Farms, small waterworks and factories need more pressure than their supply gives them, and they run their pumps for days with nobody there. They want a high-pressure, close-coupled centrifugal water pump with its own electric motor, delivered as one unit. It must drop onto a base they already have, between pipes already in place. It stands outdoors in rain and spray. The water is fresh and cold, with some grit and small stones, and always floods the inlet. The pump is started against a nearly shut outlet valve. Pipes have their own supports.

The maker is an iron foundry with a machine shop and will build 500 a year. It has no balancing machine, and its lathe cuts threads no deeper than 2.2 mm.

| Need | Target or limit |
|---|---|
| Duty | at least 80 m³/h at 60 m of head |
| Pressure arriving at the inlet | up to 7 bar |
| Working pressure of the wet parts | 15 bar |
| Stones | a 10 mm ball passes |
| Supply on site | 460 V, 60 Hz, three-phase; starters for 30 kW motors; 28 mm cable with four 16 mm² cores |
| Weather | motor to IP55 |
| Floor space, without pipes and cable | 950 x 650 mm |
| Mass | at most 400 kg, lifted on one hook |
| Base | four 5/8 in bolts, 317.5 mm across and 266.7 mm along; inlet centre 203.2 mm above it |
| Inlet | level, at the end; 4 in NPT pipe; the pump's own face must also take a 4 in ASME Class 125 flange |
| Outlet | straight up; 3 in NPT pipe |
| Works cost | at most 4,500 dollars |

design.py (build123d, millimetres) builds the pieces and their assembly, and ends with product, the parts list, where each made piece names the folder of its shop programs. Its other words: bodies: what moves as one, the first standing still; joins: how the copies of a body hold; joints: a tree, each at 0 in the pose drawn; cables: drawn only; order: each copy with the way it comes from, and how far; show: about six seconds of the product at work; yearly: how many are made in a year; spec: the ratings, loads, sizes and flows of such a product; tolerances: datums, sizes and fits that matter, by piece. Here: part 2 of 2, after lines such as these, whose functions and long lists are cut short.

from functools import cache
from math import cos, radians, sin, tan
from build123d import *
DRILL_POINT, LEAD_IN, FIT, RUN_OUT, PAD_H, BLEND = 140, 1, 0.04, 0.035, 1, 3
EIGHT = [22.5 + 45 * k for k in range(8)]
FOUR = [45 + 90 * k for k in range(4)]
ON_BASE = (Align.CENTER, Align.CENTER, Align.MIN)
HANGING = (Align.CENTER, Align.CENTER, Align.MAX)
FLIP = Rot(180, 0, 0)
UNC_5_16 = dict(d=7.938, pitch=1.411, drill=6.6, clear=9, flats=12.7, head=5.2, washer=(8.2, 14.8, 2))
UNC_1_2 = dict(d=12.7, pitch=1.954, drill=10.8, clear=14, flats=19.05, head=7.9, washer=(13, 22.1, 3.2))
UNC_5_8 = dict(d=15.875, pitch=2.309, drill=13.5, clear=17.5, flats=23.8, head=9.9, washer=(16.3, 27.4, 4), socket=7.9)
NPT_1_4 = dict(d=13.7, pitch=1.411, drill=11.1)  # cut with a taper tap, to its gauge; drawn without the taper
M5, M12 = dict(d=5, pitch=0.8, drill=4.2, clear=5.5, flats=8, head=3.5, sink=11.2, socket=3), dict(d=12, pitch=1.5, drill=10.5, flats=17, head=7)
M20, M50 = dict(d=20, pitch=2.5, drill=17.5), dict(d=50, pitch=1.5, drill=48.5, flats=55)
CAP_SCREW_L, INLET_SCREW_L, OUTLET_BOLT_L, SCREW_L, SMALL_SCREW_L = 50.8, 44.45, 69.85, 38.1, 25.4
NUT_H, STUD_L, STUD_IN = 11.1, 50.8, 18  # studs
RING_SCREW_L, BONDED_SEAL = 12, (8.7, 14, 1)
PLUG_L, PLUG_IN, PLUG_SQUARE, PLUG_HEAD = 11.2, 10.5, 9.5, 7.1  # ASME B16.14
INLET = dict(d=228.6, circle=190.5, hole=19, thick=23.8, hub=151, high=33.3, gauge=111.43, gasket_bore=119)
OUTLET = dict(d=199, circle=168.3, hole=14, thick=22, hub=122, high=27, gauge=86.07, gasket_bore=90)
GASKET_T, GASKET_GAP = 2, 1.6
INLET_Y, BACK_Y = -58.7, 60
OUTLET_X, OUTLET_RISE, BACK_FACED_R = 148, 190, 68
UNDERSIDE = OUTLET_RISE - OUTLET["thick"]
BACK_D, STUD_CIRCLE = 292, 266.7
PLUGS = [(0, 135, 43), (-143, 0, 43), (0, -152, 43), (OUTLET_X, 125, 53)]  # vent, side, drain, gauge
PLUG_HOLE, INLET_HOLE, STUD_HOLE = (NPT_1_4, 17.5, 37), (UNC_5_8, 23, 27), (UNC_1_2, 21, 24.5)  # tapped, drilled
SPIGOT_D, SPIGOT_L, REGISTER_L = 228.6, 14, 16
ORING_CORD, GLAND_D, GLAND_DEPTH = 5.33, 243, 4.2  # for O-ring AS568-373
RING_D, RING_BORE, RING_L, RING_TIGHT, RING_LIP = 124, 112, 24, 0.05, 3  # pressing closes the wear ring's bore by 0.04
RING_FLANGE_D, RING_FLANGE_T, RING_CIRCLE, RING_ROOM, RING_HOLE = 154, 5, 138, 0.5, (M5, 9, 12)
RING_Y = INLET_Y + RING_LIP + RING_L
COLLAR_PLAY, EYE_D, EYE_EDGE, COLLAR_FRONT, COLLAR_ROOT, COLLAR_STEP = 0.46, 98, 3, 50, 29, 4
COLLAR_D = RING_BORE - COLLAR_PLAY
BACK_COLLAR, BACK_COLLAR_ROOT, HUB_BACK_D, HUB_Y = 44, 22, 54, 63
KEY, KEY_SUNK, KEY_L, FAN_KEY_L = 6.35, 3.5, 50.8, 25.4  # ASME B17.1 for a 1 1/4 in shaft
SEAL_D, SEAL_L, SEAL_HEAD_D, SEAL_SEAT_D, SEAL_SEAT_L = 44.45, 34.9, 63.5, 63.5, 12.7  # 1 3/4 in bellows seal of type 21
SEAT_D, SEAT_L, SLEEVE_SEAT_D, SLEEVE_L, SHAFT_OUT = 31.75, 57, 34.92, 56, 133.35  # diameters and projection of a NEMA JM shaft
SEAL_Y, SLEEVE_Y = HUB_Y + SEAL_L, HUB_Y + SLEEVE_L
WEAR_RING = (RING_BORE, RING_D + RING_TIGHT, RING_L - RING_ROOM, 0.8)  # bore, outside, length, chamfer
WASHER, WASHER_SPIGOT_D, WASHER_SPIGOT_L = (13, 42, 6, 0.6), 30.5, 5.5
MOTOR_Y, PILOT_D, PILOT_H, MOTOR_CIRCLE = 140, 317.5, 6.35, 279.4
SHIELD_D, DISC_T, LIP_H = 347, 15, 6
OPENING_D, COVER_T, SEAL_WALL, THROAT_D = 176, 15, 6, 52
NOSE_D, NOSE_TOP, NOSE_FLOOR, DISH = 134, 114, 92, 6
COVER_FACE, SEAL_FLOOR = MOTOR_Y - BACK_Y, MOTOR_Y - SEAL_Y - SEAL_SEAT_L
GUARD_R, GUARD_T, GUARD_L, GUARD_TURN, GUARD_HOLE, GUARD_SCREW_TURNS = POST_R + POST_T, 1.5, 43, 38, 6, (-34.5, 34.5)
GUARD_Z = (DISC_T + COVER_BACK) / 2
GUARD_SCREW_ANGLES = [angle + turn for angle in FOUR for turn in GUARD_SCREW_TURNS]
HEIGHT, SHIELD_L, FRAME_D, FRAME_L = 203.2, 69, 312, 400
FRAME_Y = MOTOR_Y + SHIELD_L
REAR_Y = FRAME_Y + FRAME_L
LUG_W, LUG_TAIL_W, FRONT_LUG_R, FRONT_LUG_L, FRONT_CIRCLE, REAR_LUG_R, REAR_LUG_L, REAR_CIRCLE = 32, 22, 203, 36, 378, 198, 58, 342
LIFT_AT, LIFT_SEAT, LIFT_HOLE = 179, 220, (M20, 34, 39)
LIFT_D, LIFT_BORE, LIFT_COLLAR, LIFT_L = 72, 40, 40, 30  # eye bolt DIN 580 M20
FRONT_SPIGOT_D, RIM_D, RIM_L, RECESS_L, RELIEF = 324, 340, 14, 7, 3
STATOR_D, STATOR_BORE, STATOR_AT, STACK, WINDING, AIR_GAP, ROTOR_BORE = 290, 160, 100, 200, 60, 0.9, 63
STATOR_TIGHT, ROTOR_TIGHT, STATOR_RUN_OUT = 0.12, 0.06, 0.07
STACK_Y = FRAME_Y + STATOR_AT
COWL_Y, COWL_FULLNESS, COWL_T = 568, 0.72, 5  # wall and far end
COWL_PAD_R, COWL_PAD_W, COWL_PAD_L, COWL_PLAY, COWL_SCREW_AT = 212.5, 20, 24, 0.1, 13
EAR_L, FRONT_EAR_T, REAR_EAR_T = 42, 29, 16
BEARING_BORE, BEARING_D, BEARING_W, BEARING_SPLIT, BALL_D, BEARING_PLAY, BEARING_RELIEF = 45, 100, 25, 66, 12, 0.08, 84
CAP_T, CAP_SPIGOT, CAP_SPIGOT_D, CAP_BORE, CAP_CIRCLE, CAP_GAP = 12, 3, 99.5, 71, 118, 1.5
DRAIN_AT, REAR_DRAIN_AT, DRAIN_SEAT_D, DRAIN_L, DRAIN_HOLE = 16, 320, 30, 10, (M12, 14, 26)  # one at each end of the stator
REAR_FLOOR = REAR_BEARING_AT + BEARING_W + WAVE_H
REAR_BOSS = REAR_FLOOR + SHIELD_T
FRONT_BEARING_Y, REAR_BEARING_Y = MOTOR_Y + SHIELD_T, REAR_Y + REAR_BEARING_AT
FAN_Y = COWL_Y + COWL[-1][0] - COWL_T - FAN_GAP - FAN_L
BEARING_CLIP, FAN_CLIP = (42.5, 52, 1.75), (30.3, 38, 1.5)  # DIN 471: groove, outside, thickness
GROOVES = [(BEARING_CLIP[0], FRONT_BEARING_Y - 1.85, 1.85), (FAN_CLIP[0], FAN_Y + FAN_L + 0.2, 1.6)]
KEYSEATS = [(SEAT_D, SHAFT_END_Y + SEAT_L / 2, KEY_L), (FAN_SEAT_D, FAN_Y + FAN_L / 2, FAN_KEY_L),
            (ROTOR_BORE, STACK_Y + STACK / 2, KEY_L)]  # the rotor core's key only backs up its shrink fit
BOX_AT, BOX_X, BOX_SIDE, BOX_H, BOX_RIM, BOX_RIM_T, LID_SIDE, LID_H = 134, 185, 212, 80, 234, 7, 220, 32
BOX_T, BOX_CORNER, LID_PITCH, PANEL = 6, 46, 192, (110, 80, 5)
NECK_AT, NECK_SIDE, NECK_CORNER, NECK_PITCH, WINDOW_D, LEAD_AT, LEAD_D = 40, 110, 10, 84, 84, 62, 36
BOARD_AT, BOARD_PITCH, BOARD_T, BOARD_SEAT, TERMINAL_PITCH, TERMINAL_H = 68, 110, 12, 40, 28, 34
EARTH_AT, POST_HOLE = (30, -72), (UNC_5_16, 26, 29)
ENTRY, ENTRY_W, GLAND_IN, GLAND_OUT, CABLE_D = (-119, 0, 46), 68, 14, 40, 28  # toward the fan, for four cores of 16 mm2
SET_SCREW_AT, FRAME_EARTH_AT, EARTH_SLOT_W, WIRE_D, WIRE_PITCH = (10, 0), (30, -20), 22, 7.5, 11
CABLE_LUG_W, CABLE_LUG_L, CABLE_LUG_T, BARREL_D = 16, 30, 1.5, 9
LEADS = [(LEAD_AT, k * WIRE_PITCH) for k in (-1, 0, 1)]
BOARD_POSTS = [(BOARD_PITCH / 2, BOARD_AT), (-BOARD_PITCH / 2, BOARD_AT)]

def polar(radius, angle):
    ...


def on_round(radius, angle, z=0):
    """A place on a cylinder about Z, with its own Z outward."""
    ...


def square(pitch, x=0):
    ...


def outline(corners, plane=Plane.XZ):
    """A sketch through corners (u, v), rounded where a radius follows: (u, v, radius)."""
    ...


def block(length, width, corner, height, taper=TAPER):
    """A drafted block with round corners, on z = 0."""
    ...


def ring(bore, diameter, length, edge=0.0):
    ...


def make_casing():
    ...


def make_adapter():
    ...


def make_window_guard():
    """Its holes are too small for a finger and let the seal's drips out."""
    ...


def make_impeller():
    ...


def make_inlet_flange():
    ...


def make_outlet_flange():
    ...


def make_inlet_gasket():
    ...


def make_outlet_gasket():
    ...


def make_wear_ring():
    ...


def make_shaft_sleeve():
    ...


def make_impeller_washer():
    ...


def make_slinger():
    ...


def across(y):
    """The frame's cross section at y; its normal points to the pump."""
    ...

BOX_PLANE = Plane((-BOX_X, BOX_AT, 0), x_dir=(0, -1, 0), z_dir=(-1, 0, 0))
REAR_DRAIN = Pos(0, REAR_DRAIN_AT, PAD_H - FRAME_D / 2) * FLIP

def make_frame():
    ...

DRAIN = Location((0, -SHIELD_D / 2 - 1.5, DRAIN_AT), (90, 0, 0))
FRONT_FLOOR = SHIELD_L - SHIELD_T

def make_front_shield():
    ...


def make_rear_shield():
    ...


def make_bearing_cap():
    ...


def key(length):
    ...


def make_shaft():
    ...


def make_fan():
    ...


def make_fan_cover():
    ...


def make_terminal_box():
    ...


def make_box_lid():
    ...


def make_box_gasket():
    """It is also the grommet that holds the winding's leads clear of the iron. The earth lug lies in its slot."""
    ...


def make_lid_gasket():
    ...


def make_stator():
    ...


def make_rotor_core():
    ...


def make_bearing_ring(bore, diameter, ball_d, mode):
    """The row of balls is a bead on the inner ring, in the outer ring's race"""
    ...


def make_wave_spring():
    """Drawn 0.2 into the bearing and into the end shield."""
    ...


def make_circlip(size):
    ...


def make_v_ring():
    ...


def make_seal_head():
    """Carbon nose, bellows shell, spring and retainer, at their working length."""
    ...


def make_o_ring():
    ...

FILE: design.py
def hexagon(flats, height):
    with BuildPart() as part:
        with BuildSketch():
            RegularPolygon(flats / 2, 6, major_radius=False, rotation=30)
        extrude(amount=height)
        revolve(outline([(0, 0), (flats / 2 + 3, 0), (flats / 2 + 3, height - 2), (flats / 2 - 0.5, height), (0, height)]), mode=Mode.INTERSECT)
    return part.part

def make_screw(thread, length):
    with BuildPart() as screw:
        add(hexagon(thread["flats"], thread["head"]))
        Cylinder(thread["d"] / 2, length, align=HANGING)
        chamfer(screw.edges().sort_by(Axis.Z)[0], thread["pitch"] / 2)
    return screw.part


def make_socket_screw(thread, length, head=None):
    """A set screw or, with the diameter of a head, a countersunk one."""
    with BuildPart() as screw:
        Cylinder(thread["d"] / 2, length, align=HANGING)
        chamfer(screw.edges().sort_by(Axis.Z)[0], thread["pitch"])
        if head:
            Cone(0, head / 2, head / 2, align=HANGING)
        with BuildSketch():
            RegularPolygon(thread["socket"] / 2, 6, major_radius=False)
        extrude(amount=-0.7 * thread["socket"], mode=Mode.SUBTRACT)
    return screw.part


def make_nut():
    with BuildPart() as nut:
        add(hexagon(UNC_1_2["flats"], NUT_H))
        Hole(UNC_1_2["d"] / 2)
    return nut.part


def make_stud():
    with BuildPart() as stud:
        Cylinder(UNC_1_2["d"] / 2, STUD_L, align=HANGING)
        chamfer(stud.edges().filter_by(GeomType.CIRCLE), LEAD_IN)
    return stud.part


def make_plug():
    with BuildPart() as plug:
        Box(PLUG_SQUARE, PLUG_SQUARE, PLUG_HEAD, align=ON_BASE)
        fillet(plug.edges().filter_by_position(Axis.Z, 1, PLUG_HEAD), 2)
        Cylinder(NPT_1_4["d"] / 2, PLUG_L, align=HANGING)
    return plug.part


def make_lifting_eye():
    with BuildPart() as eye:
        revolve(outline([(0, -LIFT_L), (M20["d"] / 2, -LIFT_L), (M20["d"] / 2, 0), (LIFT_COLLAR / 2, 0), (LIFT_COLLAR / 2, 8, 3), (0, 8)]))
        with Locations(Plane.YZ.shift_origin((0, 0, LIFT_D / 2 + 0.5))):
            Torus((LIFT_D + LIFT_BORE) / 4, (LIFT_D - LIFT_BORE) / 4)
    return eye.part


def make_terminal_board():
    with BuildPart() as board:
        add(block(40, BOARD_PITCH + 22, 8, BOARD_T, 0))
        with GridLocations(0, BOARD_PITCH, 1, 2):
            Hole(UNC_5_16["clear"] / 2)
        with GridLocations(0, TERMINAL_PITCH, 1, 3):
            Cylinder(4, TERMINAL_H, align=ON_BASE)
        with BuildSketch(), GridLocations(0, TERMINAL_PITCH, 1, 3):
            RegularPolygon(7.5, 6)
        extrude(amount=2 * BOARD_T)
    return board.part


def make_cable_gland():
    with BuildPart() as gland:
        add([hexagon(M50["flats"], 7), Pos(Z=14) * hexagon(M50["flats"], 21), Pos(Z=-GLAND_IN) * ring(CABLE_D, M50["d"], GLAND_IN + GLAND_OUT, 1)])
        Hole(CABLE_D / 2)
    return gland.part


def make_cable_lug():
    with BuildPart() as lug:
        with BuildSketch():
            SlotCenterPoint((0, CABLE_LUG_W / 2), (0, 0), CABLE_LUG_W)
        extrude(amount=CABLE_LUG_T)
        Hole(UNC_5_16["washer"][0] / 2)
        with Locations(across(CABLE_LUG_L) * Pos(0, (BARREL_D + CABLE_LUG_T) / 2)):
            Cylinder(BARREL_D / 2, CABLE_LUG_L / 2, align=ON_BASE)
    return lug.part


# Assembly

def on_axis(y):
    """A place on the shaft's axis, with Z toward the inlet."""
    return Location((0, y, HEIGHT), (90, 0, 0))


def rearward(y):
    return on_axis(y) * FLIP


def on_outlet(rise):
    return Location((OUTLET_X, 0, HEIGHT + rise))


def in_box(x=0, y=0, z=0):
    return Pos(0, FRAME_Y, HEIGHT) * BOX_PLANE.location * Pos(x, y, z + GASKET_GAP)


def bolt_circle(place, diameter, angles=EIGHT):
    return [place * Pos(*polar(diameter / 2, angle)) for angle in angles]


def in_keyseat(seat, y, length):
    return on_axis(y) * Pos(seat / 2 - KEY_SUNK, 0) * key(length)


INLET_FLANGE_Y, OUTLET_FLANGE_RISE, LID_SEAT = INLET_Y - GASKET_GAP, OUTLET_RISE + GASKET_GAP, BOX_H + GASKET_GAP
SCREW_SEAT_Y, NUT_SEAT_Y = MOTOR_Y - DISC_T - PAD_H, BACK_Y + COVER_T + PAD_H
SMALL_LOCK_T, LOCK_T, LARGE_LOCK_T = (thread["washer"][2] for thread in (UNC_5_16, UNC_1_2, UNC_5_8))
SQUEEZE, STATOR_BACK = (GASKET_T - GASKET_GAP) / 2, (STATOR_D + STATOR_TIGHT) / 2 - BOX_X - GASKET_GAP
EARTHS = [(*EARTH_AT, BOARD_SEAT), (*FRAME_EARTH_AT, -GASKET_GAP)]

if __name__ == "__main__":
    small_lock, lock, large_lock = (ring(*thread["washer"]) for thread in (UNC_5_16, UNC_1_2, UNC_5_8))
    nut, stud, plug, v_ring = make_nut(), make_stud(), make_plug(), make_v_ring()
    small_screw, cap_screw = (make_screw(UNC_5_16, length) for length in (SMALL_SCREW_L, CAP_SCREW_L))
    screw, front_screw, outlet_bolt = (make_screw(UNC_1_2, length) for length in (SCREW_L, CAP_SCREW_L, OUTLET_BOLT_L))

    adapter_screw, inlet_screw = (make_screw(UNC_5_8, length) for length in (SCREW_L, INLET_SCREW_L))
    ring_screw, bonded_seal = make_socket_screw(M5, RING_SCREW_L, M5["sink"]), ring(*BONDED_SEAL)
    breather, cable_lug = make_screw(M12, DRAIN_L), make_cable_lug()
    window_guard, guard_screw = make_window_guard(), make_screw(M5, RING_SCREW_L)
    inner_ring = make_bearing_ring(BEARING_BORE, BEARING_SPLIT - BEARING_PLAY, BALL_D - BEARING_PLAY, Mode.ADD)
    outer_ring = make_bearing_ring(BEARING_SPLIT, BEARING_D, BALL_D, Mode.SUBTRACT)
    assembly = Compound(children=[
        Location((0, FRAME_Y, HEIGHT)) * make_frame(),  # Frame-1
        rearward(STACK_Y) * make_stator(),  # Stator-1
        in_box(*SET_SCREW_AT, STATOR_BACK + SMALL_SCREW_L) * make_socket_screw(UNC_5_8, SMALL_SCREW_L),  # Stator set screw-1
        rearward(0) * make_shaft(),  # Shaft-1
        in_keyseat(*KEYSEATS[2]),  # Rotor key-1
        rearward(STACK_Y) * make_rotor_core(),  # Rotor core-1
        *[rearward(y) * inner_ring for y in (FRONT_BEARING_Y, REAR_BEARING_Y)],  # Bearing inner ring
        *[rearward(y) * outer_ring for y in (FRONT_BEARING_Y, REAR_BEARING_Y)],  # Bearing outer ring
        on_axis(FRONT_BEARING_Y) * make_circlip(BEARING_CLIP),  # Bearing circlip-1
        on_axis(FRONT_BEARING_Y + BEARING_W + CAP_SPIGOT + CAP_T) * make_bearing_cap(),  # Bearing cap-1
        on_axis(FRAME_Y) * make_front_shield(),  # Front shield-1

        *[place * breather for place in (on_axis(FRAME_Y) * DRAIN, Pos(0, FRAME_Y, HEIGHT) * REAR_DRAIN)],  # Breather
        *[place * bonded_seal for place in bolt_circle(on_axis(MOTOR_Y), CAP_CIRCLE, FOUR)],  # Sealing washer
        *[place * cap_screw for place in bolt_circle(on_axis(MOTOR_Y - BONDED_SEAL[2]), CAP_CIRCLE, FOUR)],  # Cap screw
        *[place * front_screw for place in bolt_circle(on_axis(FRAME_Y - FRONT_EAR_T), FRONT_CIRCLE, FOUR)],  # Front shield screw
        rearward(REAR_BEARING_Y + BEARING_W) * make_wave_spring(),  # Wave spring-1
        rearward(REAR_Y) * make_rear_shield(),  # Rear shield-1
        *[place * screw for place in bolt_circle(rearward(REAR_Y + REAR_EAR_T), REAR_CIRCLE, FOUR)],  # Rear shield screw
        *[place * v_ring for place in (on_axis(MOTOR_Y), rearward(REAR_Y + REAR_BOSS))],  # V-ring
        in_keyseat(*KEYSEATS[1]),  # Fan key-1
        rearward(FAN_Y) * make_fan(),  # Fan-1
        rearward(GROOVES[1][1]) * make_circlip(FAN_CLIP),  # Fan circlip-1
        rearward(COWL_Y) * make_fan_cover(),  # Fan cover-1
        *[rearward(COWL_Y + COWL_SCREW_AT) * Rot(Z=angle) * Pos(COWL_PAD_R, 0) * Rot(Y=90) * small_screw for angle in FOUR],  # Cover screw
        Location((0, FRAME_Y + LIFT_AT, HEIGHT + LIFT_SEAT)) * make_lifting_eye(),  # Lifting eye-1
        in_box(z=-GASKET_GAP - SQUEEZE) * make_box_gasket(),  # Box gasket-1
        in_box() * make_terminal_box(),  # Terminal box-1
        *[in_box(x, y, 2 * BOX_T) * small_lock for x, y in square(NECK_PITCH, NECK_AT)],  # Box washer
        *[in_box(x, y, 2 * BOX_T + SMALL_LOCK_T) * small_screw for x, y in square(NECK_PITCH, NECK_AT)],  # Box screw
        in_box(0, BOARD_AT, BOARD_SEAT) * Rot(Z=90) * make_terminal_board(),  # Terminal board-1
        *[in_box(x, y, BOARD_SEAT + BOARD_T) * small_screw for x, y in BOARD_POSTS],  # Board screw
        *[in_box(x, y, z) * cable_lug for x, y, z in EARTHS],  # Earth lug
        *[in_box(x, y, z + CABLE_LUG_T) * small_lock for x, y, z in EARTHS],  # Earth washer
        *[in_box(x, y, z + CABLE_LUG_T + SMALL_LOCK_T) * small_screw for x, y, z in EARTHS],  # Earth screw
        in_box(*ENTRY) * Rot(Y=-90) * make_cable_gland(),  # Cable gland-1
        in_box(z=BOX_H - SQUEEZE) * make_lid_gasket(),  # Lid gasket-1
        in_box(z=LID_SEAT) * make_box_lid(),  # Box lid-1
        *[in_box(x, y, LID_SEAT + LID_H - PAD_H) * small_lock for x, y in square(LID_PITCH)],  # Lid washer
        *[in_box(x, y, LID_SEAT + LID_H - PAD_H + SMALL_LOCK_T) * cap_screw for x, y in square(LID_PITCH)],  # Lid screw
        rearward(SLEEVE_Y + RELIEF) * make_slinger(),  # Slinger-1
        on_axis(SLEEVE_Y) * make_shaft_sleeve(),  # Shaft sleeve-1
        on_axis(MOTOR_Y) * make_adapter(),  # Adapter-1
        *[on_axis(MOTOR_Y - GUARD_Z) * Rot(Z=angle) * window_guard for angle in FOUR],  # Window guard
        *[on_axis(MOTOR_Y - GUARD_Z) * on_round(GUARD_R + GUARD_T, angle) * guard_screw for angle in GUARD_SCREW_ANGLES],  # Guard screw
        *[place * large_lock for place in bolt_circle(on_axis(SCREW_SEAT_Y), MOTOR_CIRCLE, FOUR)],  # Adapter lock washer
        *[place * adapter_screw for place in bolt_circle(on_axis(SCREW_SEAT_Y - LARGE_LOCK_T), MOTOR_CIRCLE, FOUR)],  # Adapter screw
        rearward(SEAL_Y) * ring(SEAL_D + 2, SEAL_SEAT_D, SEAL_SEAT_L, 0.5),  # Seal seat-1
        on_axis(SEAL_Y) * make_seal_head(),  # Seal head-1
        in_keyseat(*KEYSEATS[0]),  # Impeller key-1
        on_axis(0) * make_impeller(),  # Impeller-1
        rearward(-WASHER[2]) * make_impeller_washer(),  # Impeller washer-1
        on_axis(-WASHER[2]) * lock,  # Impeller lock washer-1
        on_axis(-WASHER[2] - LOCK_T) * screw,  # Impeller screw-1
        on_axis(BACK_Y - GLAND_DEPTH / 2) * make_o_ring(),  # O-ring-1
        on_axis(0) * make_casing(),  # Casing-1
        on_axis(RING_Y) * make_wear_ring(),  # Wear ring-1
        *[place * ring_screw for place in bolt_circle(rearward(RING_Y), RING_CIRCLE, (0, 180))],  # Ring screw
        *[place * stud for place in bolt_circle(on_axis(BACK_Y - STUD_IN), STUD_CIRCLE)],  # Stud
        *[place * FLIP * lock for place in bolt_circle(on_axis(NUT_SEAT_Y), STUD_CIRCLE)],  # Stud lock washer
        *[place * FLIP * nut for place in bolt_circle(on_axis(NUT_SEAT_Y + LOCK_T), STUD_CIRCLE)],  # Stud nut
        *[on_axis(PLUG_IN - PLUG_L) * Pos(*place) * plug for place in PLUGS],  # Plug
        on_axis(INLET_Y + SQUEEZE) * make_inlet_gasket(),  # Inlet gasket-1
        on_axis(INLET_FLANGE_Y) * make_inlet_flange(),  # Inlet flange-1
        *[place * inlet_screw for place in bolt_circle(on_axis(INLET_FLANGE_Y - INLET["thick"]), INLET["circle"])],  # Inlet screw
        on_outlet(OUTLET_RISE - SQUEEZE) * make_outlet_gasket(),  # Outlet gasket-1
        on_outlet(OUTLET_FLANGE_RISE) * make_outlet_flange(),  # Outlet flange-1
        *[place * outlet_bolt for place in bolt_circle(on_outlet(OUTLET_FLANGE_RISE + OUTLET["thick"]), OUTLET["circle"])],  # Outlet bolt
        *[place * FLIP * nut for place in bolt_circle(on_outlet(UNDERSIDE), OUTLET["circle"])],  # Outlet nut
    ])


def made(material, finish, *names):
    return {name: {"folder": name.lower().replace(" ", "_"), "material": material, "finish": finish} for name in names}


def bought(what, material, finish, **more):
    return {"bought": what, "material": material, "finish": finish, **more}


def threaded(thread, start, end, male=True, places=((0, 0),)):
    return [{"male": male, "d": thread["d"], "pitch": thread["pitch"], "from": [*at, start], "to": [*at, end]} for at in places]


def plated_screw(size, thread, length, finish, lock=""):
    return bought(f"hex cap screw {size} in, grade 5, zinc plated{lock}", "steel", finish, threads=threaded(thread, 0, -length))


def fits(face, *rounds, plane=Plane.XZ, run_out=RUN_OUT):
    """The face that a piece seats on (diameter, place) and its close sizes (diameter, place, band), which run true to the first."""
    seat, *points = [list(plane.from_local_coords((d / 2, place))) for d, place, *_ in (face, *rounds)]
    first, *rest = [{"at": at, "size": band} for at, (*_, band) in zip(points, rounds)]
    return {"datums": [seat, points[0]], "features": [first, *[{**feature, "position": run_out} for feature in rest]]}


def copies(name, count=4):
    return [f"{name}-{k + 1}" for k in range(count)]


def put(names, way, travel):
    return {"put": [names] if isinstance(names, str) else names, "from": way, "travel": travel}


def through_window(name, angle, along):
    x, z = polar(80, angle)
    return {"put": [name], "path": [[0, along, 0], [x, 0, z]]}


def lead(d, finish, *stops):
    """A cable through (place, direction) in the terminal box's own axes."""
    return {"d": d, "finish": finish, "through": [["frame", in_box(*at).position, in_box(*way).position - in_box().position] for at, way in stops]}


GREEN, IRON, STAINLESS = "#7fb389 paint", "cast iron", "stainless steel 316"  # this iron is grey, ASTM A48 class 35
FRONT, BACK, ABOVE, BELOW, LEFT, RIGHT = [0, -1, 0], [0, 1, 0], [0, 0, 1], [0, 0, -1], [-1, 0, 0], [1, 0, 0]
SEAL = "mechanical seal 1 3/4 in, single spring, carbon on silicon carbide, NBR bellows and seat cup"
BEARING, LOCKED = "ball bearing 6309-2Z C3, 45 x 100 x 25", ", with a patch of thread lock"
TERMINALS = [(k * TERMINAL_PITCH, BOARD_AT, TERMINAL_H + BOARD_SEAT) for k in (-1, 0, 1)]
SHEATH_END, GLAND_END, CABLE_DROP = (ENTRY[0] + 28, 0, ENTRY[2]), ENTRY[0] - GLAND_OUT, HEIGHT - CABLE_D / 2
BOX_LUG, FRAME_LUG = [(x, y + CABLE_LUG_L, z + (BARREL_D + CABLE_LUG_T) / 2) for x, y, z in EARTHS]

product = {
    "name": "Close-coupled high-pressure centrifugal pump",
    "yearly": 500,
    # Fasteners and the edge of the inlet's gasket take their green from a top coat on the assembled pump
    "pieces": {
        **made(IRON, GREEN, "Adapter", "Inlet flange", "Outlet flange", "Frame", "Front shield", "Rear shield", "Fan cover", "Terminal box", "Box lid"),
        "Casing": {"folder": "casing", "material": "ductile cast iron 65-45-12", "finish": GREEN,
                   "threads": threaded(UNC_1_2, -BACK_Y, STUD_HOLE[1] - BACK_Y, False, [polar(STUD_CIRCLE / 2, angle) for angle in EIGHT])},
        # The impeller is painted on all cast faces and bare where turned. Impeller (G6.3) and rotor (G2.5) are sent out for balancing
        "Impeller": {"folder": "impeller", "material": IRON, "finish": "steel", "inside": "#48484c paint"},
        **made("phosphor bronze", "bronze", "Wear ring"),
        **made(STAINLESS, "stainless steel", "Shaft sleeve", "Impeller washer", "Window guard"),
        **made("steel C45", "blackened steel", "Shaft", "Bearing cap"),
        **made("PP-GF30", "black plastic", "Fan"),
        # The flange gaskets are of cloth-inserted sheet for 17.2 bar
        **made("rubber EPDM", "#7fb389 rubber", "Inlet gasket"),
        **made("rubber EPDM", "black rubber", "Slinger", "Outlet gasket", "Box gasket", "Lid gasket"),
        "Stator": bought("wound stator of a frameless induction motor, 2 poles, three-phase 460 V 60 Hz, 30 kW", "steel", "copper", grams=82000),
        "Rotor core": bought("squirrel-cage rotor core of that frameless motor, with keyway", "steel", "steel", grams=26000),
        "Bearing inner ring": bought(BEARING, "bearing steel 100Cr6", "steel"),
        "Bearing outer ring": bought(BEARING, "bearing steel 100Cr6", "steel"),
        "Wave spring": bought("wave washer for a bearing of 100 mm, 6 high when free", "spring steel", "blackened steel", flexible=True),
        "Bearing circlip": bought("circlip DIN 471 45 x 1.75", "spring steel", "blackened steel", flexible=True),
        "Fan circlip": bought("circlip DIN 471 32 x 1.5", "spring steel", "blackened steel", flexible=True),
        "V-ring": bought("V-ring shaft seal VA-45", "rubber NBR", "black rubber"),
        "Terminal board": bought("motor terminal block, three M8 studs, 690 V 100 A", "bakelite", "brown plastic"),
        "Cable gland": bought("cable gland M50 x 1.5 with strain relief, IP68", "brass", "nickel", threads=threaded(M50, 0, -GLAND_IN)),
        "Earth lug": bought("crimp cable lug, 16 mm2, 5/16 in hole, tinned", "copper", "tin"),
        "Lifting eye": bought("eye bolt DIN 580 M20", "steel", GREEN, threads=threaded(M20, 0, -LIFT_L)),
        "Seal seat": bought(SEAL, "ceramic", "dark grey ceramic"),
        "Seal head": bought(SEAL, STAINLESS, "stainless steel"),
        "O-ring": bought("O-ring AS568-373, 228 x 5.33, NBR 70", "rubber NBR", "black rubber"),
        **{f"{name} key": bought("round-end key 1/4 x 1/4 x 2 in, stainless", STAINLESS, "stainless steel") for name in ("Impeller", "Rotor")},
        "Fan key": bought("round-end key 1/4 x 1/4 x 1 in, stainless", STAINLESS, "stainless steel"),
        "Impeller screw": bought("hex cap screw 1/2-13 UNC x 1 1/2 in, stainless", STAINLESS, "stainless steel", threads=threaded(UNC_1_2, 0, -SCREW_L)),
        "Impeller lock washer": bought("spring lock washer 1/2 in, stainless", STAINLESS, "stainless steel"),
        "Adapter screw": plated_screw("5/8-11 UNC x 1 1/2", UNC_5_8, SCREW_L, GREEN),
        "Inlet screw": plated_screw("5/8-11 UNC x 1 3/4", UNC_5_8, INLET_SCREW_L, GREEN),
        "Outlet bolt": plated_screw("1/2-13 UNC x 2 3/4", UNC_1_2, OUTLET_BOLT_L, GREEN),
        "Front shield screw": plated_screw("1/2-13 UNC x 2", UNC_1_2, CAP_SCREW_L, GREEN, LOCKED),
        "Rear shield screw": plated_screw("1/2-13 UNC x 1 1/2", UNC_1_2, SCREW_L, GREEN, LOCKED),
        "Cap screw": plated_screw("5/16-18 UNC x 2", UNC_5_16, CAP_SCREW_L, GREEN, LOCKED),
        "Cover screw": plated_screw("5/16-18 UNC x 1", UNC_5_16, SMALL_SCREW_L, GREEN, LOCKED),
        "Board screw": plated_screw("5/16-18 UNC x 1", UNC_5_16, SMALL_SCREW_L, "zinc steel", LOCKED),
        "Lid screw": plated_screw("5/16-18 UNC x 2", UNC_5_16, CAP_SCREW_L, GREEN),
        **{f"{name} screw": plated_screw("5/16-18 UNC x 1", UNC_5_16, SMALL_SCREW_L, "zinc steel") for name in ("Box", "Earth")},
        "Stator set screw": bought("socket set screw 5/8-11 UNC x 1 in, cup point" + LOCKED, "steel", "blackened steel",
                                   threads=threaded(UNC_5_8, 0, -SMALL_SCREW_L)),
        "Ring screw": bought("countersunk socket screw M5 x 12, stainless" + LOCKED, STAINLESS, "stainless steel",
                             threads=threaded(M5, (M5["d"] - M5["sink"]) / 2, -RING_SCREW_L)),
        "Guard screw": bought("hex cap screw M5 x 12, stainless" + LOCKED, STAINLESS, "stainless steel", threads=threaded(M5, 0, -RING_SCREW_L)),
        "Sealing washer": bought("bonded sealing washer 8.7 x 14 x 1, zinc plated with an NBR lip", "steel", GREEN),
        "Adapter lock washer": bought("spring lock washer 5/8 in, zinc plated", "steel", GREEN),
        "Stud lock washer": bought("spring lock washer 1/2 in, zinc plated", "steel", GREEN),
        **{f"{name} washer": bought("toothed lock washer 5/16 in, zinc plated", "steel", finish)
           for name, finish in (("Earth", "zinc steel"), ("Box", "zinc steel"), ("Lid", GREEN))},
        "Stud": bought("stud 1/2-13 UNC x 2 in, grade 5, zinc plated", "steel", GREEN, threads=threaded(UNC_1_2, 0, -STUD_L)),
        **{name: bought("hex nut 1/2-13 UNC, zinc plated", "steel", GREEN, threads=threaded(UNC_1_2, 0, NUT_H, False))
           for name in ("Stud nut", "Outlet nut")},
        "Breather": bought("breather drain M12 x 1.5, sintered vent, IP66", STAINLESS, "stainless steel", threads=threaded(M12, 0, -DRAIN_L)),
        "Plug": bought("square-head pipe plug 1/4-18 NPT, galvanised", IRON, GREEN, threads=threaded(NPT_1_4, 0, -PLUG_L)),
    },
    "bodies": {"frame": ["Frame-1"],
               "rotor": ["Shaft-1", "Rotor key-1", "Rotor core-1", *copies("Bearing inner ring", 2), "Bearing circlip-1", *copies("V-ring", 2),
                         "Fan key-1", "Fan-1", "Fan circlip-1", "Slinger-1", "Shaft sleeve-1", "Seal head-1", "Impeller key-1",
                         "Impeller-1", "Impeller washer-1", "Impeller lock washer-1", "Impeller screw-1"]},
    # Rotor core, bearings and sleeve are shrunk on hot; V-rings, slinger, and the seal's cup and bellows grip as rubber does
    # The impeller's seat, key, end faces, washer and screw are set in anaerobic sealant, which keeps the water off the shaft
    "joins": [*[[name, "Shaft-1", "press"] for name in ("Rotor core-1", *copies("Bearing inner ring", 2), *copies("V-ring", 2),
                                                        "Shaft sleeve-1", "Slinger-1", "Fan-1")],
              ["Bearing circlip-1", "Shaft-1", "snap"], ["Fan circlip-1", "Shaft-1", "snap"], ["Stator-1", "Frame-1", "press"],
              ["Wear ring-1", "Casing-1", "press"], ["Seal seat-1", "Adapter-1", "press"], ["Seal head-1", "Shaft sleeve-1", "press"]],

    "joints": [{"name": "run", "type": "hinge", "on": "frame", "moves": "rotor", "at": [0, FRONT_BEARING_Y, HEIGHT], "axis": FRONT}],
    # The installer's cable brings three phases and earth from an outside starter with fuses, contactor and an overload relay for 46 A.
    # Box and frame each have an earth screw; the lid is earthed through its screws and their toothed washers
    "cables": [
        lead(CABLE_D, "black rubber", ((GLAND_END - CABLE_DROP, -CABLE_DROP, ENTRY[2]), (0, 1, 0)), ((GLAND_END, 0, ENTRY[2]), (1, 0, 0)),
             (SHEATH_END, (1, 0, 0))),
        lead(WIRE_D, "green rubber", (SHEATH_END, (1, 0, 0)), ((*EARTH_AT, BOARD_SEAT + WIRE_D), (1, 0, 0))),
        lead(WIRE_D, "green rubber", (BOX_LUG, (0, 1, 0)), ((FRAME_LUG[0], FRAME_LUG[1] + 22, BOARD_SEAT / 2), (0, 0, -1)), (FRAME_LUG, (0, -1, 0))),
        *[lead(WIRE_D, "black rubber", (SHEATH_END, (1, 0, 0)), (terminal, (0, 1, 0))) for terminal in TERMINALS],
        *[lead(WIRE_D, "white rubber", ((*hole, STATOR_BACK - 12), (0, 0, 1)), ((*hole, BOARD_SEAT), (0, 0, 1)), (terminal, (0, 1, 0)))
          for hole, terminal in zip(LEADS, TERMINALS)],
    ],
    "order": [
        {"put": ["Frame-1"]},
        put("Stator-1", FRONT, 380), put("Stator set screw-1", LEFT, 50),
        {"group": "rotor", "steps": [
            {"put": ["Shaft-1"]}, put("Rotor key-1", RIGHT, 20), put("Rotor core-1", BACK, 460), put("Bearing cap-1", FRONT, 200),
            put(["Bearing inner ring-1", "Bearing outer ring-1"], FRONT, 180), put("Bearing circlip-1", FRONT, 160),
            put(["Bearing inner ring-2", "Bearing outer ring-2"], BACK, 130), put("Front shield-1", FRONT, 220),
            put(copies("Sealing washer"), FRONT, 20), put(copies("Cap screw"), FRONT, 60)]},
        put("@rotor", FRONT, 550), put(copies("Front shield screw"), FRONT, 100), put(copies("Breather", 2), BELOW, 45),
        put("Wave spring-1", BACK, 110), put("Rear shield-1", BACK, 140), put(copies("Rear shield screw"), BACK, 50),
        put("V-ring-2", BACK, 90), put("Fan key-1", RIGHT, 20), put("Fan-1", BACK, 50), put("Fan circlip-1", BACK, 20),
        put("Fan cover-1", BACK, 150),
        *[put(name, [cos(radians(angle)), 0, -sin(radians(angle))], 30) for name, angle in zip(copies("Cover screw"), FOUR)],
        put("Lifting eye-1", ABOVE, 40),
        *[put(names, LEFT, 110) for names in ("Box gasket-1", "Terminal box-1", copies("Box washer"), copies("Box screw"), "Terminal board-1",
                                              copies("Board screw", 2), copies("Earth lug", 2), copies("Earth washer", 2), copies("Earth screw", 2))],
        put("Cable gland-1", BACK, 25),
        *[put(names, LEFT, 60) for names in ("Lid gasket-1", "Box lid-1", copies("Lid washer"), copies("Lid screw"))],
        *[put(name, FRONT, 150) for name in ("V-ring-1", "Slinger-1", "Shaft sleeve-1")],
        {"group": "adapter", "steps": [
            {"put": ["Adapter-1"]},
            *[put(name, [cos(radians(angle)), 0, sin(radians(angle))], 100)
              for kind, angles in (("Window guard", FOUR), ("Guard screw", GUARD_SCREW_ANGLES))
              for name, angle in zip(copies(kind, len(angles)), angles)]]},
        put("@adapter", FRONT, 150),

        *[step for washer, name, angle in zip(copies("Adapter lock washer"), copies("Adapter screw"), FOUR)
          for step in ({"group": f"{name} with washer", "steps": [{"put": [name]}, put(washer, BACK, 45)]},
                       through_window(f"@{name} with washer", angle, LARGE_LOCK_T - SCREW_L - 1))],
        put(["Seal seat-1", "Seal head-1"], FRONT, 120),  # the seat is pushed into the adapter beforehand, on the bench
        {"put": ["Impeller key-1"], "path": [[5, 0, 0], [0, -70, 0]]},
        *[put(name, FRONT, 130) for name in ("Impeller-1", "Impeller washer-1", "Impeller lock washer-1", "Impeller screw-1", "O-ring-1")],
        {"group": "casing", "steps": [{"put": ["Casing-1"]}, put("Wear ring-1", BACK, 130), put(copies("Ring screw", 2), BACK, 110),
                                      put(copies("Stud", 8), BACK, 30)]},
        put("@casing", FRONT, 160),
        *[through_window(name, angle, 21) for kind in ("Stud lock washer", "Stud nut") for name, angle in zip(copies(kind, 8), EIGHT)],
        *[put(names, FRONT, 60) for names in (copies("Plug"), "Inlet gasket-1", "Inlet flange-1", copies("Inlet screw", 8))],
        put("Outlet gasket-1", ABOVE, 20), put("Outlet flange-1", ABOVE, 20),
        *[put(name, [*polar(1, angle), 0], 200) for name, angle in zip(copies("Outlet nut", 8), [0, 0, 180, 180, 180, 270, 270, 0])],
        put(copies("Outlet bolt", 8), ABOVE, 80),
    ],
    "tolerances": {
        "Casing": fits((STUD_CIRCLE, -BACK_Y), (SPIGOT_D, 10 - BACK_Y, "JS7"), (RING_D, RING_L / 2 - RING_Y, "JS7")),
        "Wear ring": fits((RING_D + 4, RING_FLANGE_T), (WEAR_RING[1], RING_L / 2, "js7"), (RING_BORE, RING_L / 2, "JS7")),
        "Impeller": fits((SEAL_D, -HUB_Y), (-SEAT_D, -HUB_Y / 2, "H7"), (COLLAR_D, COLLAR_FRONT - 10, "js7")),
        "Adapter": fits((MOTOR_CIRCLE, 0), (PILOT_D, -LIP_H / 2, "JS7"), (SPIGOT_D - FIT, COVER_FACE + 7, "js7"), (RING_BORE, NOSE_TOP - 10, "JS7")),
        "Front shield": fits((RIM_D, 0), (FRONT_SPIGOT_D - FIT, -3, "js7"), (PILOT_D - FIT, SHIELD_L - 3, "js7"), (BEARING_D, FRONT_FLOOR - 10, "H7")),
        "Rear shield": fits((FRAME_D - 10, 0), (STATOR_D - FIT, -3, "js7"), (BEARING_D, REAR_FLOOR - 10, "H7")),
        "Frame": fits((RIM_D - 8, 0), (FRONT_SPIGOT_D, 3, "JS7"), (STATOR_D, FRAME_L / 2, "JS7"), (STATOR_D, FRAME_L - 3, "JS7"),
                      plane=Plane.XY, run_out=STATOR_RUN_OUT),
    },
    "show": [{"move": {"run": 180}, "seconds": 1.5}, {"move": {"run": 1440}, "seconds": 4.5, "steady": True}],
    "spec": {
        "volts": 460, "watts": 30000, "ip": 55, "rpm": 3500,  # watts at the shaft: it draws 32.5 kW
        "mates": [["Inlet flange-1", "4 NPT"], ["Outlet flange-1", "3 NPT"], ["Casing-1", f"PCD {INLET['circle']}"]],
        # 17.2 bar is the casing's limit. The impeller adds up to 7.8 bar, so the inlet side may stand at 9.4 bar, within Class 125
        "loads": [{"in": "Casing-1", "bar": 17.2}, {"joint": "run", "newton_metres": 81}],
        "flows": [{"of": "water", "bar": 17.2, "in": [0, INLET_FLANGE_Y - INLET["thick"], HEIGHT],
                   "out": [OUTLET_X, 0, HEIGHT + OUTLET_FLANGE_RISE + OUTLET["thick"]], "bore": 10}],
    },
}
